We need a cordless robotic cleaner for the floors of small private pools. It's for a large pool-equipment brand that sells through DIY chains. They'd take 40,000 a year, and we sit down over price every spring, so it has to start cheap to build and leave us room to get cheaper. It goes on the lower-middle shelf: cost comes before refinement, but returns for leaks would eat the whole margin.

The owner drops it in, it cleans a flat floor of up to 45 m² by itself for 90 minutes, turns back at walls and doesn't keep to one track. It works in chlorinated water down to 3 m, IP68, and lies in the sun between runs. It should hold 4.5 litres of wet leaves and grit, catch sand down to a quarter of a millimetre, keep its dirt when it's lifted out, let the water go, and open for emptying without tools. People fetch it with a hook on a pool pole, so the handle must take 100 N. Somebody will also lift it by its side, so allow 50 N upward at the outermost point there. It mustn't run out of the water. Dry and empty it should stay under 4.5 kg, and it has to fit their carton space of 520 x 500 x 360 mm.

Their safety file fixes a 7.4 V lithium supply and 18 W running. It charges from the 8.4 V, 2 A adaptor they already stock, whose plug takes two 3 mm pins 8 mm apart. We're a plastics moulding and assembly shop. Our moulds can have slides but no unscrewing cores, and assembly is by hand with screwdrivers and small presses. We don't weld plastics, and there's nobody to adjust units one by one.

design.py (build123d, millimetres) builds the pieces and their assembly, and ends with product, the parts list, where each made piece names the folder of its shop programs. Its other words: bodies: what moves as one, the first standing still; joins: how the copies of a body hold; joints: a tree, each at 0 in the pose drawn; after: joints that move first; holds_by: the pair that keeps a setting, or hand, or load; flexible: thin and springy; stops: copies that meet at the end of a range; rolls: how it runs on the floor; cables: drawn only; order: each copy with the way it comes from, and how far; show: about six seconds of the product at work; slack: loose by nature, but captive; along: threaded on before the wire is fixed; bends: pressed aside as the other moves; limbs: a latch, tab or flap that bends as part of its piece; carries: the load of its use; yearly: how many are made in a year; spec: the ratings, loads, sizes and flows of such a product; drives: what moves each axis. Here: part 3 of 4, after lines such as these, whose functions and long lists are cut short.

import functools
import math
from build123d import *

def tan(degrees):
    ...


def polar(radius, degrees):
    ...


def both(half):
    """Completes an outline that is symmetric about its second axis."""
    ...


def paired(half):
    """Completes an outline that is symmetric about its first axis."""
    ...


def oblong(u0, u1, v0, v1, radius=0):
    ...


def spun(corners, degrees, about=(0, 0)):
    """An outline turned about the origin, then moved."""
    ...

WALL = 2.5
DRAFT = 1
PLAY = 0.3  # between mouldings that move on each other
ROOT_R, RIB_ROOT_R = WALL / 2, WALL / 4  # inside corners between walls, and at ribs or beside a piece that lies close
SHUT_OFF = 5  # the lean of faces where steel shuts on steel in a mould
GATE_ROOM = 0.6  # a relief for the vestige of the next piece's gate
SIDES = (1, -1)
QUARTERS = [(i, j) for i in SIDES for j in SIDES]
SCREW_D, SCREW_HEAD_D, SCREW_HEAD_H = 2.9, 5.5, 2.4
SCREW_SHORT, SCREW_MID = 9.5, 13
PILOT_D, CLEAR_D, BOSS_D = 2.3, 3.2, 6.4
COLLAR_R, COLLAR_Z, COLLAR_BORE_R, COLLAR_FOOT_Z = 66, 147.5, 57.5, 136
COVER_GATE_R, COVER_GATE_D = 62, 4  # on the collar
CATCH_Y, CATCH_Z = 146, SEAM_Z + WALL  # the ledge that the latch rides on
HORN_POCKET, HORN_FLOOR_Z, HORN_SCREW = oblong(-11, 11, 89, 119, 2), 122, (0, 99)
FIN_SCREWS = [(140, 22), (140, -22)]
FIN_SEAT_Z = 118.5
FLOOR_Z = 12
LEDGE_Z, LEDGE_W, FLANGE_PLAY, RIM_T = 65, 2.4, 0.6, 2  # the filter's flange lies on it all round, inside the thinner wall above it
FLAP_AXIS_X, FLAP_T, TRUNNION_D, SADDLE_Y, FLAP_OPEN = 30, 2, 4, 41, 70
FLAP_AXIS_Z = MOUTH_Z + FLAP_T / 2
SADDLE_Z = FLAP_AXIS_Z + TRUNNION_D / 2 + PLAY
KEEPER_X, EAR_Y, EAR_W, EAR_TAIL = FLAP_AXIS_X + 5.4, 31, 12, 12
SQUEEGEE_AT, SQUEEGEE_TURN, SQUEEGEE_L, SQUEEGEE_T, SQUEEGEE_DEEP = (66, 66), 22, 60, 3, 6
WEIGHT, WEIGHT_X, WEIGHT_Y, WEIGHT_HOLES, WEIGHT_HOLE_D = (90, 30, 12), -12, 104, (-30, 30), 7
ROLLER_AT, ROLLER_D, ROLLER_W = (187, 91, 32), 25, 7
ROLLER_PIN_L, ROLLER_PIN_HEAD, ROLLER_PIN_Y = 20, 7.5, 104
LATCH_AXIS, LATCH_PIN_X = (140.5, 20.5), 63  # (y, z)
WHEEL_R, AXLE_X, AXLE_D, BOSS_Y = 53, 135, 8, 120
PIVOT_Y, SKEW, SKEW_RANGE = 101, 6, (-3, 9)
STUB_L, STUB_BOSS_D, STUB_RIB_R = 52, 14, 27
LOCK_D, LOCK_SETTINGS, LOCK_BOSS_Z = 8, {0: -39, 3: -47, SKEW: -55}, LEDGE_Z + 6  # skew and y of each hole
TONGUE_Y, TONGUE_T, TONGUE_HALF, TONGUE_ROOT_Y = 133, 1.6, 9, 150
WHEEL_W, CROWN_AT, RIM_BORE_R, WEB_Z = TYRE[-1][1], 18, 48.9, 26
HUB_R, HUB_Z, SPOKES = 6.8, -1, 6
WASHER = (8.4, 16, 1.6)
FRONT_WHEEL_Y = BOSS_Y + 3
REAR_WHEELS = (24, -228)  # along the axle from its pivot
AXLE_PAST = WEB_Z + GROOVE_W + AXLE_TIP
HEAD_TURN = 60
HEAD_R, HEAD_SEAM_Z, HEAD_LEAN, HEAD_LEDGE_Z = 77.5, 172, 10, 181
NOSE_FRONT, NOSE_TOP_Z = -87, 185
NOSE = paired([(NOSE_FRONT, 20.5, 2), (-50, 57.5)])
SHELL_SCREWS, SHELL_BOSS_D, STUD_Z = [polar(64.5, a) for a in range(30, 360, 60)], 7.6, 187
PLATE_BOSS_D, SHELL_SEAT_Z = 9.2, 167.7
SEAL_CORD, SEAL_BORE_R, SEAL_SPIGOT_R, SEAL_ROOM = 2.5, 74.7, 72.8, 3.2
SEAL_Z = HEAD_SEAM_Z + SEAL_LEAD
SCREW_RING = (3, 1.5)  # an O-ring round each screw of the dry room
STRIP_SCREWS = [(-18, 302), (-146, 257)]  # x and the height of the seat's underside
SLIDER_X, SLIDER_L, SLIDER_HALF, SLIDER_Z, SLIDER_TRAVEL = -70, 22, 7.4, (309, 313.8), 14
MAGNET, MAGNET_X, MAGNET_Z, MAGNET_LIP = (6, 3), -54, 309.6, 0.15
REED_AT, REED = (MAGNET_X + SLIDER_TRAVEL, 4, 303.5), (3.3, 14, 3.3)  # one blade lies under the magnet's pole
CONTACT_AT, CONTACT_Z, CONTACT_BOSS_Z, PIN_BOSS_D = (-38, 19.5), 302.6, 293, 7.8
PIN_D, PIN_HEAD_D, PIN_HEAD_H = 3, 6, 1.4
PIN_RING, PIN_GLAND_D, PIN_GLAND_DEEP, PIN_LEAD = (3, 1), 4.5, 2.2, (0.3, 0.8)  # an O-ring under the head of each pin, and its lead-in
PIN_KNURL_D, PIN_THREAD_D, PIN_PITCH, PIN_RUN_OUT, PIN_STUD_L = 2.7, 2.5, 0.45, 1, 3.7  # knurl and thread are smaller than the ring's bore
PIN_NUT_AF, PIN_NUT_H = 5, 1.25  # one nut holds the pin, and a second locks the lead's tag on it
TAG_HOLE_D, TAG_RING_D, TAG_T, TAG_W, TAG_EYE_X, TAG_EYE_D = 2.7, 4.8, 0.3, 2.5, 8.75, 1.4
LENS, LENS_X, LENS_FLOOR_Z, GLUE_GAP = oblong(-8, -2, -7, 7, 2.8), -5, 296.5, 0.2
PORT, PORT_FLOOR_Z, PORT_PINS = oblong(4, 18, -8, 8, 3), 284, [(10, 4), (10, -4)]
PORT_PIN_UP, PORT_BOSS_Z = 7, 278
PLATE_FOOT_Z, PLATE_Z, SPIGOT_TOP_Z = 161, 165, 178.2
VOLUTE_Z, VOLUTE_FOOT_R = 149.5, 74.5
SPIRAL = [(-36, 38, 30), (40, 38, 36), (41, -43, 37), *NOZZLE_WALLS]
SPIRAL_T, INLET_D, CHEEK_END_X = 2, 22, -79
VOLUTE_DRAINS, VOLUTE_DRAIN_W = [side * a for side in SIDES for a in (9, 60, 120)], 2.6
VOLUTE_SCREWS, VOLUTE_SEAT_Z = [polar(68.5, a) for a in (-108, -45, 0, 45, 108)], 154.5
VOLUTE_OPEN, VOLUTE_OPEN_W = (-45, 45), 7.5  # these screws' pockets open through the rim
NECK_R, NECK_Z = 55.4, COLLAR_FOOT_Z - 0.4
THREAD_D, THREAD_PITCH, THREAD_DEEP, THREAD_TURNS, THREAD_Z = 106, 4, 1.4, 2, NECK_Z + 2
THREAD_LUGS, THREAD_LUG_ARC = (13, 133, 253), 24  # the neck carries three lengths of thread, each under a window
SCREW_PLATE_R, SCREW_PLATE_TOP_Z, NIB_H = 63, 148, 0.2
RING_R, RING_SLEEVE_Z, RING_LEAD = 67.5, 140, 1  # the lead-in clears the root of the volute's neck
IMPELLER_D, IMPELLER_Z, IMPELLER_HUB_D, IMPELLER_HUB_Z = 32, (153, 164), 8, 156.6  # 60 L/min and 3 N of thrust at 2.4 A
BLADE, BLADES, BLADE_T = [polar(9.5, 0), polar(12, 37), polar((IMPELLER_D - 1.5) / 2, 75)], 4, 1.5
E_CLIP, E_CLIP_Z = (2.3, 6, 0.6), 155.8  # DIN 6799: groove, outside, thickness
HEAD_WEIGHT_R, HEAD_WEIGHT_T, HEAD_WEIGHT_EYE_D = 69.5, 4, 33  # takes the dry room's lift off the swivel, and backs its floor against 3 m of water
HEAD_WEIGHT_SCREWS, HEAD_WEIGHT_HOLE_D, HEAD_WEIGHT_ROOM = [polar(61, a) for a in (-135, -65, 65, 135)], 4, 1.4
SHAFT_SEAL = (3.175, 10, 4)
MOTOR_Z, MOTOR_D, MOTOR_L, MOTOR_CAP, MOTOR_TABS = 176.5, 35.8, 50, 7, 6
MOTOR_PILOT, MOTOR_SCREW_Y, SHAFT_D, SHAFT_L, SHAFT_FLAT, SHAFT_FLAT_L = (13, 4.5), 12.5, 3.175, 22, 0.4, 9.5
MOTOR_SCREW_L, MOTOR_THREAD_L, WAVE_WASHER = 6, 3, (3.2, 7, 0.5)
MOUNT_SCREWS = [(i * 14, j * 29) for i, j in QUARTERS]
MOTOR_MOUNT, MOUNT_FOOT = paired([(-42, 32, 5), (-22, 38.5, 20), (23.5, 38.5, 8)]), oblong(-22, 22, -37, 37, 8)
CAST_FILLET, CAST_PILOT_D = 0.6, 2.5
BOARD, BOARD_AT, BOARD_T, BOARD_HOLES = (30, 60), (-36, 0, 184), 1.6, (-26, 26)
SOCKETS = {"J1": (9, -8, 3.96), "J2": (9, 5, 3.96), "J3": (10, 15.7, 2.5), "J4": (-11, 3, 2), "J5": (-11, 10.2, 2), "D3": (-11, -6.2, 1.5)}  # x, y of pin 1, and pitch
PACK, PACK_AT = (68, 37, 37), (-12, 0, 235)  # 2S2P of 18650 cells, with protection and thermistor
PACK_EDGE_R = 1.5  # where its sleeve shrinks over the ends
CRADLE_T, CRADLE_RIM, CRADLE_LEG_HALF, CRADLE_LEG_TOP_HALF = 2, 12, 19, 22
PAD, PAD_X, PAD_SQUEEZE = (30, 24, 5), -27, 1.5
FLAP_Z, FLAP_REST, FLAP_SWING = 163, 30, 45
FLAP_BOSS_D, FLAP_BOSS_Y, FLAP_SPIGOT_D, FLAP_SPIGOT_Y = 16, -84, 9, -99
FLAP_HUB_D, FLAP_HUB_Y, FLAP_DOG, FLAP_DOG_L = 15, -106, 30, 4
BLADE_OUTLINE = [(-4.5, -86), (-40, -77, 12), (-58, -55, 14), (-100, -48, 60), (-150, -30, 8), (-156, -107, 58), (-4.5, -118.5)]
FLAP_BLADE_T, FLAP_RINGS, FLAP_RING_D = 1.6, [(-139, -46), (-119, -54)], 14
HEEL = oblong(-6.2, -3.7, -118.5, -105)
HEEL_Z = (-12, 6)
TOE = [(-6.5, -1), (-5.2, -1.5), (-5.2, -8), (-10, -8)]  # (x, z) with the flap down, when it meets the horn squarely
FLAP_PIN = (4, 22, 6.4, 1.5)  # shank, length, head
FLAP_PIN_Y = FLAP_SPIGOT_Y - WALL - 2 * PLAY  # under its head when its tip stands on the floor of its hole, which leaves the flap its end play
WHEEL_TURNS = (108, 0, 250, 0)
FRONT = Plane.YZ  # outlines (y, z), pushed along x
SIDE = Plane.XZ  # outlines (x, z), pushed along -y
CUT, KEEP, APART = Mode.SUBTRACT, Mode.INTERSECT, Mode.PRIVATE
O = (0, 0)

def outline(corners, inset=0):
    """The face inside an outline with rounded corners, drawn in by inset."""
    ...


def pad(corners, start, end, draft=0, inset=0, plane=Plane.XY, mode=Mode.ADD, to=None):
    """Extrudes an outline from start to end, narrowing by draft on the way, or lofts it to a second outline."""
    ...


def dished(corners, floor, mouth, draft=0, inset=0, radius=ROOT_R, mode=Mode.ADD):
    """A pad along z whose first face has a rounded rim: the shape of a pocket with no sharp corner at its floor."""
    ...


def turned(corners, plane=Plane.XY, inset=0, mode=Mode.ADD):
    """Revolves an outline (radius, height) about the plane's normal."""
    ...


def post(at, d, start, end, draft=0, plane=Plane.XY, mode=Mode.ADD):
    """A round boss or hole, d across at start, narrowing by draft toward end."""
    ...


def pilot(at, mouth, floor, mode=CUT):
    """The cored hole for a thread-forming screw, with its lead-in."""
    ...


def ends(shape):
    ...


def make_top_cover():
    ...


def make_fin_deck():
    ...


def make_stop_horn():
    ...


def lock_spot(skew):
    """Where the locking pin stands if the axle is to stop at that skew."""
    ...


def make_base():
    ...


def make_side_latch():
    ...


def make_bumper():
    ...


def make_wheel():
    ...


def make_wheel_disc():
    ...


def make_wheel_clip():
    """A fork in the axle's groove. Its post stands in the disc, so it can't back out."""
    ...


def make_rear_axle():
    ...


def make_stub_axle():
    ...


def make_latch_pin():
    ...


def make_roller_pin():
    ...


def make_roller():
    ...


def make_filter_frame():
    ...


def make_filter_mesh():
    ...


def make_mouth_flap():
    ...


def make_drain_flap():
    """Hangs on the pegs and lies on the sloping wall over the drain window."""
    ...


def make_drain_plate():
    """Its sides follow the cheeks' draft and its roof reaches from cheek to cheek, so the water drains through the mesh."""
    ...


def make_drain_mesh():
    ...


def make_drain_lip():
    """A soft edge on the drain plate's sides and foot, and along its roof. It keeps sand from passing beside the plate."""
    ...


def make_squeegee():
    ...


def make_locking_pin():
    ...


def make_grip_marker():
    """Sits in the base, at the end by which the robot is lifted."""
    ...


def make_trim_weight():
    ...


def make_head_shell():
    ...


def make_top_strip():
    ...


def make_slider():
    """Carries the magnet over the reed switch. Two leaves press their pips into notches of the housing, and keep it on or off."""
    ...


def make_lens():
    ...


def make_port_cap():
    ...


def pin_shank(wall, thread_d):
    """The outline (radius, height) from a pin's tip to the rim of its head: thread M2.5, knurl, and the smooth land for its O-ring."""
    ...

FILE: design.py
def make_water_contact(thread_d=PIN_THREAD_D):
    with BuildPart() as pin:
        turned([*pin_shank(CONTACT_Z - CONTACT_BOSS_Z, thread_d), (PIN_HEAD_D / 2, PIN_HEAD_H, 1), (0, PIN_HEAD_H)])
    return pin.part


def make_charging_pin(thread_d=PIN_THREAD_D):
    with BuildPart() as pin:
        turned([*pin_shank(PORT_FLOOR_Z - PORT_BOSS_Z, thread_d), (PIN_HEAD_D / 2, 1.2), (PIN_D / 2, 1.2), (PIN_D / 2, PORT_PIN_UP, 0.8), (0, PORT_PIN_UP)])
    return pin.part


def flap_plane(turn=0):
    """Looks out along the side flap's axis."""
    return Plane((0, 0, FLAP_Z), (math.cos(math.radians(turn)), 0, -math.sin(math.radians(turn))), (0, -1, 0))


def sectors(first, last, inner, outer):
    """Two opposite ring sectors, as outlines."""
    middle = (first + last) / 2
    one = [polar(inner, first), polar(outer, first), polar(outer * 1.2, middle), polar(outer, last), polar(inner, last)]
    return one, spun(one, 180)


@functools.cache
def make_motor_plate():
    floor, mount = PLATE_Z + WALL, MOTOR_Z - WALL - 0.2  # the bosses stop short of the motor mount, so that its foot bears
    with BuildPart() as boss:
        turned([(0, 75), (FLAP_BOSS_D / 2 + 0.2, 75), (FLAP_BOSS_D / 2, -FLAP_BOSS_Y), (0, -FLAP_BOSS_Y)], flap_plane())
        for notch in sectors(-FLAP_DOG / 2 - FLAP_SWING - FLAP_REST + 90, FLAP_DOG / 2 - FLAP_REST + 90, 1, 12):
            pad(notch, -FLAP_BOSS_Y - FLAP_DOG_L - 0.5, -FLAP_BOSS_Y + 1, -DRAFT / 2, plane=flap_plane(), mode=CUT)
        turned([(FLAP_SPIGOT_D / 2 + 0.3, HEAD_R + 1), (FLAP_BOSS_D / 2 - 2, HEAD_R + 1), (FLAP_BOSS_D / 2 - 1.8, -FLAP_BOSS_Y), (FLAP_SPIGOT_D / 2, -FLAP_BOSS_Y)], flap_plane(), mode=CUT)
        post(O, FLAP_SPIGOT_D + 0.3, 76, -FLAP_SPIGOT_Y, DRAFT / 2, flap_plane())
        post(O, 2 * HEAD_R - 1.3, PLATE_FOOT_Z, PLATE_FOOT_Z - 10, -DRAFT, mode=CUT)
    with BuildPart() as plate:
        post(O, 2 * HEAD_R, HEAD_SEAM_Z, PLATE_FOOT_Z, 4)
        pad(NOSE, HEAD_SEAM_Z, PLATE_FOOT_Z, 4)
        post(O, 2 * SEAL_SPIGOT_R + 0.1, HEAD_SEAM_Z - 1, SPIGOT_TOP_Z, DRAFT)
        chamfer(plate.edges().group_by(Axis.Z)[-1], 0.6)
        post(O, 2 * SEAL_BORE_R, HEAD_SEAM_Z - 1, SEAL_Z, 3)
        add(boss.part)
        with BuildPart(mode=CUT):  # from above
            pad(NOSE, floor, HEAD_SEAM_Z + 1, -4, WALL + 0.3)
            post(O, 2 * HEAD_R, floor - 1, HEAD_SEAM_Z + 2, DRAFT, mode=CUT)
            turned([(0, floor), (SEAL_SPIGOT_R - WALL - 0.15, floor, RIB_ROOT_R), (SEAL_SPIGOT_R - WALL + 0.05, SPIGOT_TOP_Z + 1), (0, SPIGOT_TOP_Z + 1)])
        with BuildPart(mode=CUT):  # from below
            post(O, 2 * (HEAD_R - WALL - 0.6), PLATE_FOOT_Z - 1, PLATE_Z, DRAFT)
            pad(NOSE, PLATE_FOOT_Z - 1, PLATE_Z, DRAFT, WALL + 0.7)
            turned([(SEAL_SPIGOT_R - 0.7, PLATE_Z - 1), (SEAL_SPIGOT_R + 1.5, PLATE_Z - 1), (SEAL_SPIGOT_R + 1.4, HEAD_SEAM_Z - WALL, RIB_ROOT_R), (SEAL_SPIGOT_R - 0.6, HEAD_SEAM_Z - WALL, RIB_ROOT_R)])
        with BuildPart(mode=CUT):  # for the cheeks of the nozzle
            pad(oblong(NOSE_FRONT - 1, CHEEK_END_X + 0.3, -40, 40), PLATE_FOOT_Z - 1, HEAD_SEAM_Z + 1, DRAFT)
            pad(NOSE, PLATE_Z - 1, floor + 1, inset=WALL + 0.9, mode=CUT)
        for spot in VOLUTE_SCREWS:
            post(spot, BOSS_D, PLATE_Z + 1, VOLUTE_SEAT_Z + WALL, DRAFT)
            pilot(spot, VOLUTE_SEAT_Z + WALL, PLATE_Z + 0.5)
        for spot in SHELL_SCREWS:
            post(spot, PLATE_BOSS_D, floor - 1, HEAD_SEAM_Z, DRAFT)
            post(spot, SCREW_HEAD_D + 0.5, SHELL_SEAT_Z, PLATE_Z - 1, -DRAFT, mode=CUT)
            post(spot, SCREW_RING[0] + 2 * SCREW_RING[1] + 0.8, HEAD_SEAM_Z - 0.76 * SCREW_RING[1], HEAD_SEAM_Z + 1, mode=CUT)
            post(spot, CLEAR_D, PLATE_Z - 1, HEAD_SEAM_Z, -0.6, mode=CUT)
        for spot in MOUNT_SCREWS:
            tip = MOTOR_Z + WALL - SCREW_MID
            post(spot, BOSS_D + 0.2, floor - 1, mount, DRAFT)
            post(spot, BOSS_D, PLATE_Z + 1, tip - 2.5, DRAFT)
            pilot(spot, mount, tip - 0.7)
        for spot in HEAD_WEIGHT_SCREWS:
            tip = floor + HEAD_WEIGHT_T - SCREW_MID
            post(spot, BOSS_D + 0.2, PLATE_Z + 1, tip - 2.5, DRAFT)
            pilot(spot, floor, tip - 0.7)
        pilot_r, seal_r = MOTOR_PILOT[0] / 2 + 0.05, SHAFT_SEAL[1] / 2 - 0.03
        post(O, 2 * pilot_r + 4.4, floor - 1, mount, DRAFT)
        turned([(0, PLATE_Z - 1), (SHAFT_D / 2 + 0.5, PLATE_Z - 1), (SHAFT_D / 2 + 0.5, floor), (seal_r - 0.02, floor), (seal_r + 0.015, floor + SHAFT_SEAL[2] - 0.5), (pilot_r, floor + SHAFT_SEAL[2] + 0.3),
                (pilot_r + 0.05, mount + 1), (0, mount + 1)], mode=CUT)  # the motor's boss keeps the seal in its seat
        post(O, FLAP_PIN[0] - 0.06, -FLAP_SPIGOT_Y + 1, -FLAP_PIN_Y - FLAP_PIN[1], plane=flap_plane(), mode=CUT)
    return plate.part


@functools.cache
def volute_dish(inset):
    with BuildPart() as dish:
        top = PLATE_FOOT_Z + inset
        turned([(0, VOLUTE_Z + inset), (VOLUTE_FOOT_R - inset, VOLUTE_Z + inset, 4 - inset), (HEAD_R - 0.9 - inset * 0.8, top), (0, top)])
        with BuildPart() as nose:
            pad([(*corner[:2], 6) for corner in NOSE] if inset else NOSE, top, VOLUTE_Z + inset, 4, 0.8 + inset * 0.93)
            if inset:
                fillet(nose.edges().group_by(Axis.Z)[0], ROOT_R)
    return dish.part


def thread(root, way, z, start, arc):
    """A length of right-hand thread; way is 1 on a shank and -1 in a bore."""
    flank = [(root - way * 0.5, 1.3), (root, 1.3), (root + way * THREAD_DEEP, 0.4)]
    section = SIDE.from_local_coords(outline([(r, z + dz) for r, dz in paired(flank)]))
    ridge = sweep(section, Edge.make_helix(THREAD_PITCH, THREAD_PITCH * arc / 360, root, (0, 0, z)), is_frenet=True, mode=APART)
    return ridge.rotate(Axis.Z, start)


def lug_z(angle):
    """The neck's thread bears on the underside of the screw plate's second turn."""
    return THREAD_Z + THREAD_PITCH * (1 + angle / 360) - 1.5


def lug_window(angle, grow=0):
    """The room of the blade that forms a length of thread from above. It narrows toward its tip, where it shuts on the other half."""
    outer, foot, top = THREAD_D / 2 + 0.35 + grow, lug_z(angle + THREAD_LUG_ARC / 2), VOLUTE_Z + WALL + 1
    inner, first, last = outer - 3 - 2 * grow, angle - 0.5, angle + THREAD_LUG_ARC + 0.5
    with BuildPart(mode=APART) as blade:
        turned([(inner, foot), (outer, foot), (outer + 0.2, top), (inner - (top - foot) * tan(SHUT_OFF), top)])
        pad([polar(40, first), polar(70, first), polar(70, last), polar(40, last)], foot, top, -SHUT_OFF, -grow, mode=KEEP)
    return blade.part


def locking_nibs(grow):
    """On the screw plate's flange. They click into the end of the neck when the plate is home."""
    return ends(pad(both([(1.6, NECK_Z - 0.3), (0.3, NECK_Z + NIB_H)]), THREAD_D / 2 - 2, NECK_R + 0.5, inset=-grow, plane=FRONT, mode=APART))


def volute_slots(upper):
    """Air leaves the dish at its rim, and water at its foot."""
    start, end = (PLATE_FOOT_Z + 1, PLATE_FOOT_Z - 1.4) if upper else (VOLUTE_Z - 1, VOLUTE_Z + 4)
    return [pad(spun(oblong(VOLUTE_FOOT_R - 2, HEAD_R + 1, -VOLUTE_DRAIN_W / 2, VOLUTE_DRAIN_W / 2), angle), start, end, DRAFT, mode=APART) for angle in VOLUTE_DRAINS]


def volute_arches(grow, mode):
    """From two of the screws out through the rim."""
    half, inner = VOLUTE_OPEN_W / 2 + grow, math.hypot(*VOLUTE_SCREWS[0])
    section = both([(half + 0.15, VOLUTE_Z - 1), (half, VOLUTE_SEAT_Z + grow, half - 0.3)])
    return [pad(section, inner, HEAD_R + 2, plane=FRONT.rotated((0, 0, angle)), mode=mode) for angle in VOLUTE_OPEN]


@functools.cache
def make_volute():
    floor = VOLUTE_Z + WALL
    with BuildPart() as volute:
        add(volute_dish(0))
        with BuildPart(mode=CUT):
            add(volute_dish(WALL))
            for spot in VOLUTE_SCREWS:
                post(spot, SCREW_HEAD_D + 4.6, VOLUTE_SEAT_Z + WALL, VOLUTE_Z, -DRAFT, mode=CUT)
            volute_arches(1.8, CUT)
        with BuildPart() as casing:
            pad(oblong(-110, 60, -60, 60), floor - 0.5, floor)
            pad([*SPIRAL[:-1], (*SPIRAL[-1][:2], SPIRAL_T + 1.5 * ROOT_R)], PLATE_Z, floor - 0.2, -DRAFT, -SPIRAL_T)
            fillet(casing.edges(Select.NEW), ROOT_R)
            pad(paired([(NOSE_FRONT + 1.8, 19.5), (-50, 50), (30, 50), (48, 30)]), floor - 1, PLATE_Z + 1, DRAFT, mode=KEEP)
        with BuildPart():  # cheeks of the nozzle
            pad(NOSE, PLATE_FOOT_Z, HEAD_SEAM_Z - 0.3, DRAFT, 0.8)
            pad(NOSE, PLATE_FOOT_Z - 1, HEAD_SEAM_Z, -DRAFT, WALL + 0.6, mode=CUT)
            pad(oblong(NOSE_FRONT - 1, CHEEK_END_X, -40, 40), PLATE_FOOT_Z - 1, HEAD_SEAM_Z, DRAFT, mode=KEEP)
        dished(SPIRAL, floor, HEAD_SEAM_Z + 1, -DRAFT, mode=CUT)
        add([*volute_slots(True), *volute_slots(False)], mode=CUT)
        bore = THREAD_D / 2 + 0.1
        turned([(bore, VOLUTE_Z + 1), (bore + 0.25, NECK_Z + 0.4), (bore + 0.6, NECK_Z), (NECK_R - 0.5, NECK_Z), (NECK_R - 0.15, NECK_Z + 0.4), (NECK_R + 0.1, VOLUTE_Z + 1)])
        fillet(volute.edges(Select.NEW), RING_LEAD)
        for angle in THREAD_LUGS:
            add(lug_window(angle), mode=CUT)
            add(thread(bore + 0.3, -1, lug_z(angle), angle, THREAD_LUG_ARC))
        add(locking_nibs(0.05), mode=CUT)
        post(O, INLET_D, VOLUTE_Z - 1, floor + 1, mode=CUT)
        volute_arches(0, CUT)
        for spot in VOLUTE_SCREWS:
            post(spot, SCREW_HEAD_D + 0.7, VOLUTE_SEAT_Z, VOLUTE_Z - 1, -DRAFT, mode=CUT)
            post(spot, CLEAR_D, VOLUTE_Z, VOLUTE_SEAT_Z + WALL + 1, mode=CUT)
    return volute.part


def make_screw_plate():
    """Screws into the volute's neck from under the cover, and leads the water to the impeller."""
    r, foot, eye, top = THREAD_D / 2 - THREAD_DEEP - 0.05, NECK_Z - WALL, INLET_D / 2, VOLUTE_Z - 0.1
    with BuildPart() as plate:
        turned([(eye + 0.3, foot, 2), (SCREW_PLATE_R, foot), (SCREW_PLATE_R, NECK_Z), (r, NECK_Z, RIB_ROOT_R), (r, SCREW_PLATE_TOP_Z - 0.5), (r - 0.5, SCREW_PLATE_TOP_Z), (r - 2.3, SCREW_PLATE_TOP_Z),
                (r - 2.6, NECK_Z, ROOT_R), (eye + 2.6, NECK_Z, ROOT_R), (eye + 2, top), (eye, top)])
        for angle in (0, 180):  # finger grips
            pad(spun(oblong(eye + 8, r - 3, -1, 1), angle), foot + 0.5, foot - 6, DRAFT)
            fillet(plate.edges(Select.NEW), RIB_ROOT_R)
        add([thread(r + 0.05, 1, THREAD_Z + THREAD_PITCH * start / 360, start, 180) for start in range(10, 360 * THREAD_TURNS, 180)])
        add(locking_nibs(0))
    return plate.part


def make_smoothing_ring():
    with BuildPart() as ring:
        bore = NECK_R + 2 * PLAY
        turned([(bore + 0.1, RING_SLEEVE_Z), (COLLAR_BORE_R - 0.2, RING_SLEEVE_Z), (COLLAR_BORE_R - 0.05, COLLAR_Z, 0.7), (RING_R, COLLAR_Z), (RING_R, VOLUTE_Z), (bore + RING_LEAD, VOLUTE_Z), (bore, VOLUTE_Z - RING_LEAD)])
        half = COVER_GATE_D / 2 + PLAY  # a groove passes over the cover's gate, however the ring has turned
        turned(spun(both([(half + 0.4, 0), (half, GATE_ROOM)]), 0, (COVER_GATE_R, COLLAR_Z)), mode=CUT)
    return ring.part

def shaft_section(grow):
    """The motor shaft with its flat."""
    with BuildSketch() as section:
        Circle(SHAFT_D / 2 + grow)
        with Locations((SHAFT_D / 2 - SHAFT_FLAT + grow, 0)):
            Rectangle(2, 4, align=(Align.MIN, Align.CENTER), mode=CUT)
    return section.sketch


@functools.cache
def make_impeller():
    foot, top = IMPELLER_Z
    with BuildPart() as blade:
        for z, thick in ((top - 1, BLADE_T + 0.2), (foot, BLADE_T - 0.2)):
            with BuildSketch(Plane.XY.offset(z)):
                SlotArc(Edge.make_three_point_arc(*BLADE), thick)
        loft(ruled=True)
    with BuildPart() as impeller:
        hub, rim = IMPELLER_HUB_D / 2, IMPELLER_D / 2 + 0.5
        turned([(0, IMPELLER_HUB_Z), (hub - 0.4, IMPELLER_HUB_Z, 0.5), (hub, top - 1.5, 2), (rim, top - 1.5), (rim, top), (0, top)])
        with PolarLocations(0, BLADES):
            add(blade.part)
        extrude(Plane.XY.offset(foot) * shaft_section(0.05), top - foot + 1, mode=CUT)
    return impeller.part


def head_weight_notches():
    """From each of the shell's screws out through the rim."""
    return [(spot, (spot[0] * 1.06, spot[1] * 1.06)) for spot in SHELL_SCREWS]


def make_head_weight():
    with BuildPart() as weight:
        with BuildSketch():
            Circle(HEAD_WEIGHT_R)
            Circle(HEAD_WEIGHT_EYE_D / 2, mode=CUT)
            with Locations(*MOUNT_SCREWS):
                Circle((BOSS_D + HEAD_WEIGHT_ROOM) / 2, mode=CUT)
            with Locations(*HEAD_WEIGHT_SCREWS):
                Circle(HEAD_WEIGHT_HOLE_D / 2, mode=CUT)
            for start, end in head_weight_notches():
                SlotArc(Edge.make_line(start, end), PLATE_BOSS_D + HEAD_WEIGHT_ROOM, mode=CUT)
        extrude(amount=HEAD_WEIGHT_T)
    return weight.part


def mount_as_cast():
    """Its foot is screwed down on the head weight, and leads the motor's 7 W through that and the wetted floor into the pool: about 4 K a watt."""
    under, sole = MOTOR_Z - WALL, PLATE_Z + WALL + HEAD_WEIGHT_T
    with BuildPart() as mount:
        pad(MOTOR_MOUNT, under, MOTOR_Z, 3)
        with BuildPart():
            pad(MOUNT_FOOT, under, sole, 3)
            post(O, HEAD_WEIGHT_EYE_D, under, sole - 1, -6, mode=CUT)
            for spot in MOUNT_SCREWS:
                post(spot, BOSS_D + HEAD_WEIGHT_ROOM, under, sole - 1, -6, mode=CUT)
        fillet(mount.edges(Select.LAST).group_by(Axis.Z)[-1], CAST_FILLET)
        for y in BOARD_HOLES:
            post((BOARD_AT[0], y), BOSS_D + 0.4, MOTOR_Z - 1, BOARD_AT[2], 2)
            fillet(mount.edges(Select.NEW), CAST_FILLET)
        for spot, d in ((O, MOTOR_PILOT[0] + 0.2), *(((0, side * MOTOR_SCREW_Y), 3.4) for side in SIDES), *((spot, 3.4) for spot in MOUNT_SCREWS)):
            post(spot, d, under, MOTOR_Z + 1, -3, mode=CUT)
    return mount.part


def make_motor_mount():
    with BuildPart() as mount:
        add(mount_as_cast())
        for y in BOARD_HOLES:
            post((BOARD_AT[0], y), CAST_PILOT_D, BOARD_AT[2], MOTOR_Z - WALL, mode=CUT)
    return mount.part


def pack_outline():
    return oblong(PACK_AT[0] - PACK[0] / 2, PACK_AT[0] + PACK[0] / 2, -PACK[1] / 2, PACK[1] / 2, PACK_EDGE_R)


@functools.cache
def cradle_legs():
    """Their outline from the side; the edges lean, since the mould's halves shut along them."""
    return pad(both([(CRADLE_LEG_HALF, MOTOR_Z), (CRADLE_LEG_HALF, MOTOR_Z + WALL), (CRADLE_LEG_TOP_HALF, PACK_AT[2] - CRADLE_T)]), -45, 45, plane=SIDE, mode=APART)


def make_battery_cradle():
    """Stands astride the motor."""
    under, wall_y = PACK_AT[2] - CRADLE_T, PACK[1] / 2 + PLAY
    leg_y = wall_y + CRADLE_T + (under - MOTOR_Z - WALL) * tan(DRAFT)
    with BuildPart() as cradle:
        pad(oblong(-30, 30, -wall_y - CRADLE_T, wall_y + CRADLE_T), under, MOTOR_Z, to=oblong(-30, 30, -leg_y - WALL, leg_y + WALL))
        add(cradle_legs(), mode=KEEP)
        pad(pack_outline(), under, PACK_AT[2] + CRADLE_RIM, DRAFT, -PLAY - CRADLE_T)
        pad(oblong(-CRADLE_LEG_HALF, CRADLE_LEG_HALF, -MOUNT_SCREWS[0][1] - 5, MOUNT_SCREWS[0][1] + 5, 4), MOTOR_Z, MOTOR_Z + WALL)
        for side in SIDES:
            dished(oblong(-30, 30, side * leg_y, side * 45), MOTOR_Z + WALL, under, -DRAFT, mode=CUT)
        dished(oblong(-30, 30, -wall_y + 0.2, wall_y - 0.2), under, MOTOR_Z - 1, -DRAFT, mode=CUT)
        dished(pack_outline(), PACK_AT[2], PACK_AT[2] + CRADLE_RIM + 1, -DRAFT / 2, -PLAY, mode=CUT)
        for spot in MOUNT_SCREWS:
            post(spot, CLEAR_D, MOTOR_Z - 1, MOTOR_Z + WALL + 1, mode=CUT)
    return cradle.part


def make_battery_pad():
    with BuildPart() as foam:
        Box(*PAD, align=(Align.CENTER, Align.CENTER, Align.MIN))
    return foam.part


def make_board():
    with BuildPart() as board:
        pad(oblong(-BOARD[0] / 2, BOARD[0] / 2, -BOARD[1] / 2, BOARD[1] / 2, 5), 0, BOARD_T)
        for y in BOARD_HOLES:
            post((0, y), CLEAR_D, 0, BOARD_T, mode=CUT)
    return board.part


@functools.cache
def make_side_flap():
    """A translucent blade, lighter than water. Drag holds it down, with its toe against a horn; at a wall the horn and its own lift raise it, and it lets go."""
    axis, inner = Plane(O + (0,), (1, 0, 0), (0, -1, 0)), -FLAP_BOSS_Y + PLAY
    with BuildPart() as flap:
        post(O, FLAP_HUB_D, inner, -FLAP_HUB_Y, plane=axis)
        with BuildPart():
            for dog in sectors(90 - FLAP_DOG / 2, 90 + FLAP_DOG / 2, 1, 9):
                pad(dog, inner + 1, inner - FLAP_DOG_L, plane=axis)
            post(O, FLAP_HUB_D, inner - 10, inner + 2, plane=axis, mode=KEEP)
        pad(BLADE_OUTLINE, -FLAP_BLADE_T / 2, FLAP_BLADE_T / 2)
        for z in HEEL_Z:
            pad(HEEL, 0, z, 2)
        pad(spun(TOE, FLAP_REST), -FLAP_HUB_Y, -HEEL[0][1] - 0.5, plane=SIDE)
        for spot in FLAP_RINGS:  # seats for trim floats
            post(spot, FLAP_RING_D, 0, 2.5, 3)
            post(spot, FLAP_RING_D - 3.2, FLAP_BLADE_T / 2, 3, -3, mode=CUT)
        post(O, FLAP_SPIGOT_D + 0.9, inner - FLAP_DOG_L - 1, -FLAP_SPIGOT_Y + PLAY, DRAFT / 2, axis, CUT)
        post(O, FLAP_PIN[0] + PLAY, inner, -FLAP_HUB_Y, plane=axis, mode=CUT)
        post(O, FLAP_PIN[2] + 0.6, -FLAP_SPIGOT_Y + PLAY + WALL, -FLAP_HUB_Y + 1, -DRAFT, axis, CUT)
    return flap.part


def make_flap_pin():
    d, length, head, high = FLAP_PIN
    with BuildPart() as pin:
        turned([(0, -length), (d / 2 - 0.4, -length), (d / 2, 0.7 - length), (d / 2, 0), (head / 2, 0), (head / 2, high, 0.6), (0, high)])
    return pin.part


def make_motor():
    with BuildPart() as motor:
        turned([(SHAFT_D / 2 + 0.02, -MOTOR_PILOT[1]), (MOTOR_PILOT[0] / 2, -MOTOR_PILOT[1]), (MOTOR_PILOT[0] / 2, 0), (MOTOR_D / 2, 0, 0.9), (MOTOR_D / 2, MOTOR_L - MOTOR_CAP),
                (MOTOR_D / 2 - 0.5, MOTOR_L - MOTOR_CAP), (MOTOR_D / 2 - 0.5, MOTOR_L), (MOTOR_PILOT[0] / 2, MOTOR_L), (MOTOR_PILOT[0] / 2, MOTOR_L + 3), (0, MOTOR_L + 3), (0, MOTOR_L), (SHAFT_D / 2 + 0.02, MOTOR_L)])
        for side in SIDES:
            pad(oblong(-1.8, 1.8, side * 11.8, side * 12.2), MOTOR_L - 1, MOTOR_L + MOTOR_TABS)
            post((0, side * MOTOR_SCREW_Y), 3, 0, MOTOR_THREAD_L + 1, mode=CUT)
    return motor.part


def make_motor_shaft():
    with BuildPart() as shaft:
        extrude(shaft_section(0).moved(Pos(0, 0, -SHAFT_L)), SHAFT_FLAT_L)
        post(O, SHAFT_D, SHAFT_FLAT_L - SHAFT_L, MOTOR_L - 0.1)
        turned(oblong(E_CLIP[0] / 2, SHAFT_D, E_CLIP_Z - MOTOR_Z, E_CLIP_Z - MOTOR_Z + E_CLIP[2] + 0.04), mode=CUT)
    return shaft.part


def make_e_clip():
    groove, outer, thick = E_CLIP
    with BuildPart() as clip:
        turned(oblong(groove / 2, outer / 2, 0, thick))
        pad(paired([(0, 0.97), (1, 0.97), (outer, 1.6)]), 0, thick, mode=CUT)
    return clip.part


def make_shaft_seal():
    bore, outer, high = SHAFT_SEAL
    with BuildPart() as seal:
        turned([(bore / 2, 0.6), (bore / 2 + 0.6, 0), (bore / 2 + 1.3, 0), (bore / 2 + 1.3, high - 1.2), (outer / 2 - 1, high - 1.2), (outer / 2 - 1, 0), (outer / 2, 0), (outer / 2, high), (bore / 2 + 0.4, high), (bore / 2, 1.4)])
    return seal.part


def make_battery():
    with BuildPart() as pack:
        pad(oblong(-PACK[1] / 2, PACK[1] / 2, 0, PACK[2], 9.2), -PACK[0] / 2, PACK[0] / 2, plane=FRONT)
        fillet(pack.faces().filter_by(Plane.YZ).edges(), PACK_EDGE_R)
    return pack.part


def make_reed_switch():
    with BuildPart() as reed:
        Box(*REED, align=(Align.CENTER, Align.CENTER, Align.MAX))
    return reed.part


def make_led():
    with BuildPart() as led:
        turned([(0, 0), (1.9, 0), (1.9, 1), (1.5, 1), (1.5, 5.15, 1.4), (0, 5.15)])
        pad(oblong(-1.5, 1.5, -0.25, 0.25), 0, -4)
    return led.part


def make_disc(d, high, bore=0):
    """Washers and the magnet."""
    with BuildPart() as disc:
        turned(oblong(bore / 2, d / 2, 0, high))
    return disc.part


def make_pin_nut():
    with BuildPart() as nut:
        with BuildSketch():
            RegularPolygon(PIN_NUT_AF / 2, 6, major_radius=False)
        extrude(amount=PIN_NUT_H)
        r = PIN_NUT_AF / 2
        turned([(PIN_THREAD_D / 2, 0), (r, 0), (r + 0.5, 0.4), (r + 0.5, PIN_NUT_H - 0.4), (r, PIN_NUT_H), (PIN_THREAD_D / 2, PIN_NUT_H)], mode=KEEP)
    return nut.part


def make_solder_tag():
    with BuildPart() as tag:
        with BuildSketch():
            Circle(TAG_RING_D / 2)
            SlotCenterPoint((TAG_EYE_X / 2, 0), (TAG_EYE_X, 0), TAG_W)
            Circle(TAG_HOLE_D / 2, mode=CUT)
            with Locations((TAG_EYE_X, 0)):
                Circle(TAG_EYE_D / 2, mode=CUT)
        extrude(amount=TAG_T)
    return tag.part


def make_o_ring(bore, cord):
    with BuildPart() as ring:
        Torus((bore + cord) / 2, cord / 2)
    return ring.part


def make_screw(length, d=SCREW_D, point=2.3):
    """Pan head with a cross recess."""
    with BuildPart() as screw:
        turned([(0, -length), (d / 2 - point / 2, -length), (d / 2, point - length), (d / 2, 0), (SCREW_HEAD_D / 2, 0), (SCREW_HEAD_D / 2, SCREW_HEAD_H, 1.2), (0, SCREW_HEAD_H)])
        for turn in (0, 90):
            pad(spun(oblong(-1.5, 1.5, -0.35, 0.35), turn), SCREW_HEAD_H - 1.3, SCREW_HEAD_H, mode=CUT)
    return screw.part


HEAD = Rot(0, 0, HEAD_TURN)
FLAP = HEAD * Pos(0, 0, FLAP_Z) * Rot(0, FLAP_REST, 0)
REAR_AXLE = Pos(AXLE_X, PIVOT_Y, WHEEL_R) * Rot(0, 0, SKEW) * Rot(-90, 0, 0)
OVER = Rot(180, 0, 0)
HALVES = [Rot(0, 0, 180), Rot(0, 0, 0)]  # near side, far side
WHEEL_SEATS = [Pos(-AXLE_X, -FRONT_WHEEL_Y, WHEEL_R) * Rot(90, 0, 0), Pos(-AXLE_X, FRONT_WHEEL_Y, WHEEL_R) * Rot(-90, 0, 0),
               REAR_AXLE * Pos(0, 0, REAR_WHEELS[1]) * OVER, REAR_AXLE * Pos(0, 0, REAR_WHEELS[0])]
WHEELS = [seat * Rot(0, 0, turn) for seat, turn in zip(WHEEL_SEATS, WHEEL_TURNS)]
ROLLERS = [Pos(i * ROLLER_AT[0], j * ROLLER_AT[1], ROLLER_AT[2]) * Rot(-90 * j, 0, 0) for i, j in QUARTERS]
WEIGHT_TOP_Z = FLOOR_Z + WALL + WEIGHT[2]
BASE_SCREWS = [*((KEEPER_X, side * SADDLE_Y, SADDLE_Z) for side in SIDES), *((WEIGHT_X + x, side * WEIGHT_Y, WEIGHT_TOP_Z) for side in SIDES for x in WEIGHT_HOLES)]
PACK_TOP_Z = PACK_AT[2] + PACK[2]
WALL_PINS = [*((CONTACT_AT[0], side * CONTACT_AT[1], CONTACT_Z) for side in SIDES), *((*spot, PORT_FLOOR_Z) for spot in PORT_PINS)]
PIN_FEET = [Pos(x, y, z) for (x, y, _), z in zip(WALL_PINS, (CONTACT_BOSS_Z, CONTACT_BOSS_Z, PORT_BOSS_Z, PORT_BOSS_Z))]
TAGS = [foot * Pos(0, 0, -PIN_NUT_H - TAG_T) for foot in PIN_FEET]

if __name__ == "__main__":
    wheel, disc, clip, washer, stub = make_wheel(), make_wheel_disc(), make_wheel_clip(), make_disc(WASHER[1], WASHER[2], WASHER[0]), make_stub_axle()
    roller, roller_pin, latch_pin, squeegee, weight = make_roller(), make_roller_pin(), make_latch_pin(), make_squeegee(), make_trim_weight()
    short, mid, motor_screw = make_screw(SCREW_SHORT), make_screw(SCREW_MID), make_screw(MOTOR_SCREW_L, 3, 0.4)
    wave_washer, pin_ring = make_disc(WAVE_WASHER[1], WAVE_WASHER[2], WAVE_WASHER[0]), make_o_ring(*PIN_RING)
    wide_washer, screw_ring, contact, charging_pin = make_disc(9, 0.8, 3.2), make_o_ring(*SCREW_RING), make_water_contact(), make_charging_pin()
    pin_nut, tag = make_pin_nut(), make_solder_tag()
    assembly = Compound(children=[
        Location() * make_base(),  # Base-1
        Location() * make_top_cover(),  # Top cover-1
        *[half * make_fin_deck() for half in HALVES],  # Fin deck
        *[half * make_stop_horn() for half in HALVES],  # Stop horn
        Location() * make_grip_marker(),  # Grip marker-1
        *[half * make_side_latch() for half in HALVES],  # Side latch
        *[Pos(i * LATCH_PIN_X, j * LATCH_AXIS[0], LATCH_AXIS[1]) * Rot(0, -90 * i, 0) * latch_pin for i, j in QUARTERS],  # Latch pin
        *[half * make_bumper() for half in HALVES],  # Bumper
        *[seat * Pos(0, 0, AXLE_PAST - STUB_L) * stub for seat in WHEEL_SEATS[:2]],  # Stub axle
        REAR_AXLE * make_rear_axle(),  # Rear axle-1
        Pos(*lock_spot(SKEW), LOCK_BOSS_Z) * make_locking_pin(),  # Locking pin-1
        *[seat * Pos(0, 0, HUB_Z - WASHER[2] - 0.1) * washer for seat in WHEEL_SEATS],  # Wheel washer
        *[place * wheel for place in WHEELS],  # Wheel
        *[place * clip for place in WHEELS],  # Wheel clip
        *[place * disc for place in WHEELS],  # Wheel disc
        *[place * roller for place in ROLLERS],  # Roller
        *[place * Pos(0, 0, ROLLER_PIN_Y - ROLLER_AT[1]) * OVER * roller_pin for place in ROLLERS],  # Roller pin
        *[Pos(i * SQUEEGEE_AT[0], j * SQUEEGEE_AT[1]) * Rot(0, 0, i * j * SQUEEGEE_TURN) * squeegee for i, j in QUARTERS],  # Squeegee
        Location() * make_mouth_flap(),  # Mouth flap-1
        Location() * make_drain_flap(),  # Drain flap-1
        Location() * make_drain_plate(),  # Drain plate-1
        Location() * make_drain_mesh(),  # Drain mesh-1
        Location() * make_drain_lip(),  # Drain lip-1
        *[Pos(WEIGHT_X, side * WEIGHT_Y, FLOOR_Z + WALL) * weight for side in SIDES],  # Trim weight
        *[Pos(spot) * wide_washer for spot in BASE_SCREWS],  # Wide washer
        *[Pos(spot) * Pos(0, 0, 0.8) * short for spot in BASE_SCREWS],  # Base screw
        Location() * make_filter_frame(),  # Filter frame-1
        Location() * make_filter_mesh(),  # Filter mesh-1
        *[half * Pos(*spot, FIN_SEAT_Z) * OVER * mid for half in HALVES for spot in FIN_SCREWS],  # Cover screw
        *[half * Pos(*HORN_SCREW, HORN_FLOOR_Z - WALL) * OVER * mid for half in HALVES],  # Cover screw
        Location() * make_smoothing_ring(),  # Smoothing ring-1
        HEAD * make_screw_plate(),  # Screw plate-1
        HEAD * make_volute(),  # Volute-1
        *[HEAD * Pos(*spot, VOLUTE_SEAT_Z) * OVER * short for spot in VOLUTE_SCREWS],  # Volute screw
        HEAD * make_motor_plate(),  # Motor plate-1
        HEAD * Pos(0, 0, SEAL_Z + SEAL_ROOM / 2) * make_o_ring(145, SEAL_CORD),  # Main seal-1
        *[HEAD * Pos(*spot, HEAD_SEAM_Z - 0.38 * SCREW_RING[1]) * screw_ring for spot in SHELL_SCREWS],  # Screw seal
        *[HEAD * Pos(*spot, SHELL_SEAT_Z) * OVER * mid for spot in SHELL_SCREWS],  # Shell screw
        HEAD * Pos(0, 0, PLATE_Z + WALL) * make_head_weight(),  # Head weight-1
        *[HEAD * Pos(*spot, PLATE_Z + WALL + HEAD_WEIGHT_T) * mid for spot in HEAD_WEIGHT_SCREWS],  # Weight screw
        HEAD * Pos(0, 0, PLATE_Z + WALL) * make_shaft_seal(),  # Shaft seal-1
        HEAD * make_motor_mount(),  # Motor mount-1
        HEAD * Pos(0, 0, MOTOR_Z) * make_motor(),  # Motor-1
        HEAD * Pos(0, 0, MOTOR_Z) * make_motor_shaft(),  # Motor shaft-1
        *[HEAD * Pos(0, side * MOTOR_SCREW_Y, MOTOR_Z - WALL) * OVER * wave_washer for side in SIDES],  # Motor washer
        *[HEAD * Pos(0, side * MOTOR_SCREW_Y, MOTOR_Z - WALL - WAVE_WASHER[2]) * OVER * motor_screw for side in SIDES],  # Motor screw
        HEAD * make_impeller(),  # Impeller-1
        HEAD * Pos(0, 0, E_CLIP_Z + 0.02) * make_e_clip(),  # Impeller clip-1
        HEAD * Pos(BOARD_AT) * make_board(),  # Board-1
        *[HEAD * Pos(BOARD_AT) * Pos(0, y, BOARD_T) * short for y in BOARD_HOLES],  # Board screw
        HEAD * make_battery_cradle(),  # Battery cradle-1
        *[HEAD * Pos(*spot, MOTOR_Z + WALL) * mid for spot in MOUNT_SCREWS],  # Cradle screw
        HEAD * Pos(PACK_AT) * make_battery(),  # Battery-1
        HEAD * Pos(PAD_X, 0, PACK_TOP_Z) * make_battery_pad(),  # Battery pad-1
        HEAD * make_head_shell(),  # Head shell-1
        HEAD * make_top_strip(),  # Top strip-1
        *[HEAD * Pos(x, 0, z + 2) * short for x, z in STRIP_SCREWS],  # Strip screw
        HEAD * make_slider(),  # Slider-1
        HEAD * Pos(MAGNET_X, 0, MAGNET_Z) * make_disc(*MAGNET),  # Magnet-1
        HEAD * Pos(REED_AT) * make_reed_switch(),  # Reed switch-1
        HEAD * make_lens(),  # Lens-1
        HEAD * Pos(LENS_X, 0, LENS_FLOOR_Z - 3) * make_led(),  # Lamp-1
        *[HEAD * Pos(CONTACT_AT[0], side * CONTACT_AT[1], CONTACT_Z) * contact for side in SIDES],  # Water contact
        *[HEAD * Pos(*spot, PORT_FLOOR_Z) * charging_pin for spot in PORT_PINS],  # Charging pin
        *[HEAD * Pos(spot) * Pos(0, 0, -(PIN_GLAND_DEEP + PIN_LEAD[1]) / 2) * pin_ring for spot in WALL_PINS],  # Pin seal
        *[HEAD * place * Pos(0, 0, -PIN_NUT_H) * pin_nut for place in (*PIN_FEET, *TAGS)],  # Pin nut
        *[HEAD * place * tag for place in TAGS],  # Solder tag
        HEAD * make_port_cap(),  # Port cap-1
        FLAP * make_side_flap(),  # Side flap-1
        HEAD * Pos(0, FLAP_PIN_Y, FLAP_Z) * Rot(90, 0, 0) * make_flap_pin(),  # Flap pin-1
    ])


def copies(name, count):
    return [f"{name}-{k + 1}" for k in range(count)]


def at(place, *point):
    return [round(v, 3) for v in (place * Pos(*point)).position]


def way(place, *direction):
    return [round(b - a, 5) for a, b in zip(place.position, (place * Pos(*direction)).position)]


def made(folder, material, finish, **more):
    return {"folder": folder, "material": material, "finish": finish, **more}


def lead(d, colour, *points):
    """A wire inside the head."""
    steps = [Vector(b) - Vector(a) for a, b in zip((points[0], *points), (*points[1:], points[-1], points[-1]))]
    return {"d": d, "finish": f"{colour} plastic", "through": [["head", at(HEAD, *p), way(HEAD, *step.normalized())] for p, step in zip(points, steps)]}


def slack(side, rank):
    """A loop beside the battery, so that the shell lifts off far enough to reach the plugs."""
    return [(x, side * (y + 1.6 * rank), z) for x, y, z in SLACK]


def tag_eye(number):
    return at(TAGS[number], TAG_EYE_X, 0, 0)


def plug(socket, pin, above=0):
    """Where a lead enters its plug on the board."""
    x, y, pitch = SOCKETS[socket]
    return BOARD_AT[0] + x, y - pin * pitch, PLUG_Z + above


BLUE_GREY, DARK_GREY, ORANGE, BLACK = "#8fa3ad plastic", "#5f6665 plastic", "#fa6414 plastic", "black plastic"
STEEL = {"material": "stainless steel 316", "finish": "stainless steel"}
MOTOR_NAME = "brushed DC motor 545, 7.4 V 20 W, 4000 rpm at 2.7 A, stainless shaft with flat and ring groove"
UP, DOWN = [0, 0, 1], [0, 0, -1]
WHEEL_NAMES = ["near front wheel", "far front wheel", "near rear wheel", "far rear wheel"]
LATCH_NAMES = ["near latch", "far latch"]
OUT = [way(seat, 0, 0, 1) for seat in WHEEL_SEATS]
FLAP_OUT = way(HEAD, 0, -1, 0)
PLUG_Z = BOARD_AT[2] + BOARD_T + 2
TAB_Z = MOTOR_Z + MOTOR_L + MOTOR_TABS / 2
TONGUE_LIFT = 6
LATCH_OPEN = 34  # its bumper then meets the floor; held up, it swings further
SLACK = [(8, 29, 246), (18, 29, 216), (8, 31, 193), (-11, 35, 199), (-17, 37, 226), (-30, 32, 235), (-38, 17, 219)]
LATCHED = 1.5 - HEAD_TURN  # the toe lies against a horn


def put(names, direction, travel, **more):
    return {"put": [names] if isinstance(names, str) else names, "from": direction, "travel": travel, **more}


product = {
    "name": "Cordless jet-driven pool floor cleaner",
    "yearly": 40000,
    "pieces": {
        "Base": made("base", "ASA", DARK_GREY),
        "Top cover": made("top_cover", "ASA", BLUE_GREY),
        "Fin deck": made("fin_deck", "ASA", DARK_GREY),
        "Stop horn": made("stop_horn", "ASA", DARK_GREY),
        "Grip marker": made("grip_marker", "ASA", ORANGE),
        "Side latch": made("side_latch", "ASA", DARK_GREY),
        "Bumper": made("bumper", "PP", DARK_GREY),
        "Wheel": made("wheel", "PP", DARK_GREY),
        "Wheel disc": made("wheel_disc", "ASA", BLUE_GREY),
        "Wheel clip": made("wheel_clip", "acetal (POM)", ORANGE),
        "Roller": made("roller", "acetal (POM)", ORANGE),
        "Locking pin": made("locking_pin", "acetal (POM)", ORANGE),
        "Squeegee": made("squeegee", "TPE", BLACK),
        "Mouth flap": made("mouth_flap", "ASA", DARK_GREY),
        "Drain flap": made("drain_flap", "silicone", ORANGE),
        "Drain plate": made("drain_plate", "PP", DARK_GREY),
        "Drain lip": made("drain_lip", "TPE", BLACK, flexible=True),
        "Filter frame": made("filter_frame", "PP", DARK_GREY),
        "Smoothing ring": made("smoothing_ring", "acetal (POM)", "white plastic"),
        "Screw plate": made("screw_plate", "acetal (POM)", DARK_GREY),
        "Volute": made("volute", "ASA", ORANGE),
        "Motor plate": made("motor_plate", "ASA", BLUE_GREY),
        "Motor mount": made("motor_mount", "aluminium A380", "aluminium"),
        "Impeller": made("impeller", "PP-GF30", BLACK),
        "Battery cradle": made("battery_cradle", "PBT-GF30 V0", BLACK),
        "Battery pad": made("battery_pad", "foam", "black foam"),  # self-adhesive
        "Head shell": made("head_shell", "ASA", BLUE_GREY),
        "Top strip": made("top_strip", "ASA", "#6c767c plastic"),
        "Slider": made("slider", "acetal (POM)", BLUE_GREY, flexible=True),  # only its two leaves spring
        "Lens": made("lens", "PC", "clear"),
        "Port cap": made("port_cap", "TPE", BLUE_GREY),
        "Side flap": made("side_flap", "PP", "#a7b6c4 plastic"),  # it is translucent
        "Stub axle": {"folder": "stub_axle", **STEEL},
        "Rear axle": {"folder": "rear_axle", **STEEL},
        "Trim weight": {"folder": "trim_weight", **STEEL},
        "Head weight": {"folder": "head_weight", "material": "mild steel S235", "finish": "zinc steel"},
        "Latch pin": {"folder": "latch_pin", **STEEL},
        "Roller pin": {"folder": "roller_pin", **STEEL},
        "Flap pin": {"folder": "flap_pin", **STEEL},
        "Water contact": {"folder": "water_contact", **STEEL},
        "Charging pin": {"folder": "charging_pin", **STEEL},
        "Board": {"folder": "board", "material": "FR4", "finish": "green plastic"},
        "Filter mesh": {"bought": "woven filter mesh, stainless 316, 180 micron, preformed", **STEEL, "grams": 40, "flexible": True},
        "Drain mesh": {"bought": "woven filter mesh, stainless 316, 180 micron, 107 x 31.5", **STEEL, "grams": 2, "flexible": True},
        "Motor": {"bought": MOTOR_NAME, "material": "steel", "finish": "zinc steel", "grams": 165,
                  "threads": [{"male": False, "d": 3, "pitch": 0.5, "from": [0, side * MOTOR_SCREW_Y, 0], "to": [0, side * MOTOR_SCREW_Y, MOTOR_THREAD_L]} for side in SIDES]},
        "Motor shaft": {"bought": MOTOR_NAME, **STEEL, "grams": 5},
        "Battery": {"bought": "lithium-ion battery pack 7.4 V 5200 mAh, 2S2P 18650, with protection board, thermistor and plug", "material": "PVC", "finish": "blue plastic", "grams": 190},
        "Reed switch": {"bought": "reed switch, moulded, 20 AT, 0.5 A, with leads and plug", "material": "ABS", "finish": BLACK, "grams": 1},
        "Lamp": {"bought": "LED 3", "finish": "green plastic"},
        "Magnet": {"bought": "MAGNET 6x3"},  # N42, epoxy-coated
        "Shaft seal": {"bought": "rotary shaft seal 3.175 x 10 x 4, NBR, stainless spring", "material": "rubber NBR", "finish": "black rubber", "grams": 0.5},
        "Main seal": {"bought": "ORING 145x2.5", "material": "rubber EPDM"},
        "Screw seal": {"bought": "ORING 3x1.5", "material": "rubber EPDM"},
        "Pin seal": {"bought": "ORING 3x1", "material": "rubber EPDM"},
        "Pin nut": {"bought": "ISO4035 M2.5", **STEEL},
        "Solder tag": {"bought": "solder tag M2.5, straight", "material": "brass, tinned", "finish": "tinned", "grams": 0.076},  # its lead is soldered on beforehand
        "Wheel washer": {"bought": "NYLON M8"},
        "Wide washer": {"bought": "large washer ISO7093 M3, 9 x 0.8, stainless A4", **STEEL, "grams": 0.3},
        "Impeller clip": {"bought": "DIN6799 2.3", **STEEL},
        "Motor washer": {"bought": "DIN137 M3", **STEEL},
        "Motor screw": {"bought": "ISO7045 M3x6", **STEEL},  # with a locking patch
        **{f"{name} screw": {"bought": "TAPPING 2.9x9.5", **STEEL} for name in ("Base", "Volute", "Board", "Strip")},
        **{f"{name} screw": {"bought": "TAPPING 2.9x13", **STEEL} for name in ("Cover", "Cradle", "Shell", "Weight")},
    },
    "bodies": {
        "body": ["Base-1"],
        "head": ["Screw plate-1", "Volute-1", "Motor plate-1", "Main seal-1", "Shaft seal-1", "Motor mount-1", "Motor-1", "Board-1", "Battery cradle-1", "Battery-1", "Battery pad-1",
                 "Head shell-1", "Top strip-1", "Reed switch-1", "Lens-1", "Lamp-1", "Port cap-1", "Flap pin-1", *copies("Volute screw", 5), *copies("Screw seal", 6), *copies("Shell screw", 6),
                 *copies("Motor screw", 2), *copies("Board screw", 2), *copies("Cradle screw", 4), *copies("Strip screw", 2), *copies("Water contact", 2), *copies("Charging pin", 2),
                 "Head weight-1", *copies("Weight screw", 4), *copies("Motor washer", 2), *copies("Pin seal", 4), *copies("Pin nut", 8), *copies("Solder tag", 4)],
        "impeller": ["Impeller-1", "Motor shaft-1", "Impeller clip-1"],
        "side flap": ["Side flap-1"],
        "slider": ["Slider-1", "Magnet-1"],
        "mouth flap": ["Mouth flap-1"],
        "rear axle": ["Rear axle-1", "Wheel washer-3", "Wheel washer-4"],  # the washers lie loose on it
        **{name: [f"Wheel-{k}", f"Wheel disc-{k}", f"Wheel clip-{k}"] for k, name in enumerate(WHEEL_NAMES, 1)},
        **{name: [f"Side latch-{k}", f"Bumper-{k}"] for k, name in enumerate(LATCH_NAMES, 1)},
        **{f"roller {k}": [f"Roller-{k}"] for k in range(1, 5)},
    },
    "joins": [
        ["Top cover-1", "Base-1", "rests"], ["Filter frame-1", "Base-1", "rests"],  # the latches hold the cover down, and the cover holds the filter
        ["Filter frame-1", "Filter mesh-1", "overmould"], ["Drain plate-1", "Drain mesh-1", "overmould"], ["Drain lip-1", "Drain plate-1", "overmould"], ["Grip marker-1", "Base-1", "glue"],
        ["Locking pin-1", "Base-1", "snap"],  # a ramped detent, which a pull on the ring lets go
        ["Drain flap-1", "Base-1", "press"],  # it is buttoned over the barbs of the pegs
        *[[name, "Base-1", "press"] for name in (*copies("Stub axle", 2), *copies("Latch pin", 4), *copies("Roller pin", 4), *copies("Squeegee", 4))],
        *[[f"Wheel disc-{k}", f"Wheel-{k}", "snap"] for k in range(1, 5)],
        *[[f"Bumper-{k}", f"Side latch-{k}", "snap"] for k in (1, 2)],
        *[[name, "Head shell-1", "press"] for name in (*copies("Water contact", 2), *copies("Charging pin", 2), "Port cap-1")],
        *[[name, "Head shell-1", "glue"] for name in ("Lens-1", "Lamp-1", "Reed switch-1")],
        ["Screw plate-1", "Volute-1", "snap"],  # it screws onto three lengths of moulded thread, and only its nibs snap
        ["Shaft seal-1", "Motor plate-1", "press"], ["Flap pin-1", "Motor plate-1", "press"], ["Impeller clip-1", "Motor shaft-1", "snap"],
        ["Magnet-1", "Slider-1", "press"], ["Battery pad-1", "Battery-1", "glue"],
    ],
    "joints": [
        {"name": "swivel", "type": "hinge", "on": "body", "moves": "head", "at": [0, 0, VOLUTE_Z], "axis": UP, "after": {"flap": FLAP_SWING}},
        {"name": "pump", "type": "hinge", "on": "head", "moves": "impeller", "at": [0, 0, MOTOR_Z], "axis": DOWN},
        {"name": "flap", "type": "hinge", "on": "head", "moves": "side flap", "at": at(HEAD, 0, FLAP_SPIGOT_Y + 5, FLAP_Z), "axis": way(HEAD, 0, 1, 0), "range": [0, FLAP_SWING],
         "holds_by": "load"},
        {"name": "switch", "type": "slide", "on": "head", "moves": "slider", "at": at(HEAD, MAGNET_X, 0, SLIDER_Z[0]), "axis": way(HEAD, 1, 0, 0), "range": [0, SLIDER_TRAVEL],
         "holds_by": ["Slider-1", "Top strip-1"]},
        {"name": "mouth", "type": "hinge", "on": "body", "moves": "mouth flap", "at": [FLAP_AXIS_X, 0, FLAP_AXIS_Z], "axis": [0, 1, 0], "range": [0, FLAP_OPEN], "holds_by": "load"},
        {"name": "skew", "type": "hinge", "on": "body", "moves": "rear axle", "at": [AXLE_X, PIVOT_Y, WHEEL_R], "axis": UP, "range": [SKEW_RANGE[0] - SKEW, 0], "slack": True},
        # The skew ends 3 or 6 degrees sooner with the locking pin in its other holes, and 3 later without it
        *[{"name": name, "type": "hinge", "on": "rear axle" if "rear" in name else "body", "moves": name, "at": at(seat, 0, 0, CROWN_AT), "axis": [v * math.copysign(1, out[1]) for v in out]}
          for name, seat, out in zip(WHEEL_NAMES, WHEEL_SEATS, OUT)],
        *[{"name": name, "type": "hinge", "on": "body", "moves": name, "at": at(half, 0, *LATCH_AXIS), "axis": way(half, -1, 0, 0), "range": [0, LATCH_OPEN],
           "after": {f"{name} tongue": TONGUE_LIFT}, "holds_by": [f"Side latch-{k}", "Top cover-1"]} for k, (name, half) in enumerate(zip(LATCH_NAMES, HALVES), 1)],
        *[{"name": f"roller {k}", "type": "hinge", "on": "body", "moves": f"roller {k}", "at": at(place, 0, 0, 0), "axis": [0, 1, 0]} for k, place in enumerate(ROLLERS, 1)],
    ],
    "limbs": [
        *[{"name": f"{name} tongue", "of": f"Side latch-{k}", "box": [[-TONGUE_HALF - 1, TONGUE_Y - 1, CATCH_Z - 0.5], [TONGUE_HALF + 1, TONGUE_ROOT_Y, CATCH_Z + TONGUE_T + 0.5]],
           "at": at(half, 0, TONGUE_ROOT_Y, CATCH_Z + TONGUE_T / 2), "axis": way(half, -1, 0, 0), "range": [0, TONGUE_LIFT]} for k, (name, half) in enumerate(zip(LATCH_NAMES, HALVES), 1)],
        {"name": "drain", "of": "Drain flap-1", "box": [[-205, -80, 25], [-180, 80, LEDGE_Z - WALL - 5.5]], "at": [-197.5, 0, LEDGE_Z - WALL - 5.5], "axis": [0, 1, 0], "range": [0, 30]},
    ],

    "stops": [
        {"joint": "flap", "at": 0, "between": ["Side flap-1", "Motor plate-1"]}, {"joint": "flap", "at": FLAP_SWING, "between": ["Side flap-1", "Motor plate-1"]},
        {"joint": "switch", "at": 0, "between": ["Slider-1", "Top strip-1"]}, {"joint": "switch", "at": SLIDER_TRAVEL, "between": ["Slider-1", "Top strip-1"]},
        {"joint": "mouth", "at": 0, "between": ["Mouth flap-1", "Base-1"]}, {"joint": "mouth", "at": FLAP_OPEN, "between": ["Mouth flap-1", "Base-1"]},
        {"joint": "skew", "at": 0, "between": ["Rear axle-1", "Locking pin-1"]}, {"joint": "skew", "at": SKEW_RANGE[0] - SKEW, "between": ["Rear axle-1", "Base-1"]},
        *[{"joint": name, "at": 0, "between": [f"Side latch-{k}", "Top cover-1"]} for k, name in enumerate(LATCH_NAMES, 1)],
    ],
    "bends": [["Slider-1", "Top strip-1"], ["Drain lip-1", "Base-1"]],
    "drives": [{"joint": "pump", "by": ["Motor-1", "Motor shaft-1"], "rated": 0.031, "peak": 0.06, "speed": 24000}],
    "carries": [{"on": ["Base-1"], "newtons": 45}],  # 4.5 L of wet debris
    "rolls": {"along": [1, 0, 0], "wheels": [[name, f"Wheel-{k}"] for k, name in enumerate(WHEEL_NAMES, 1)]},
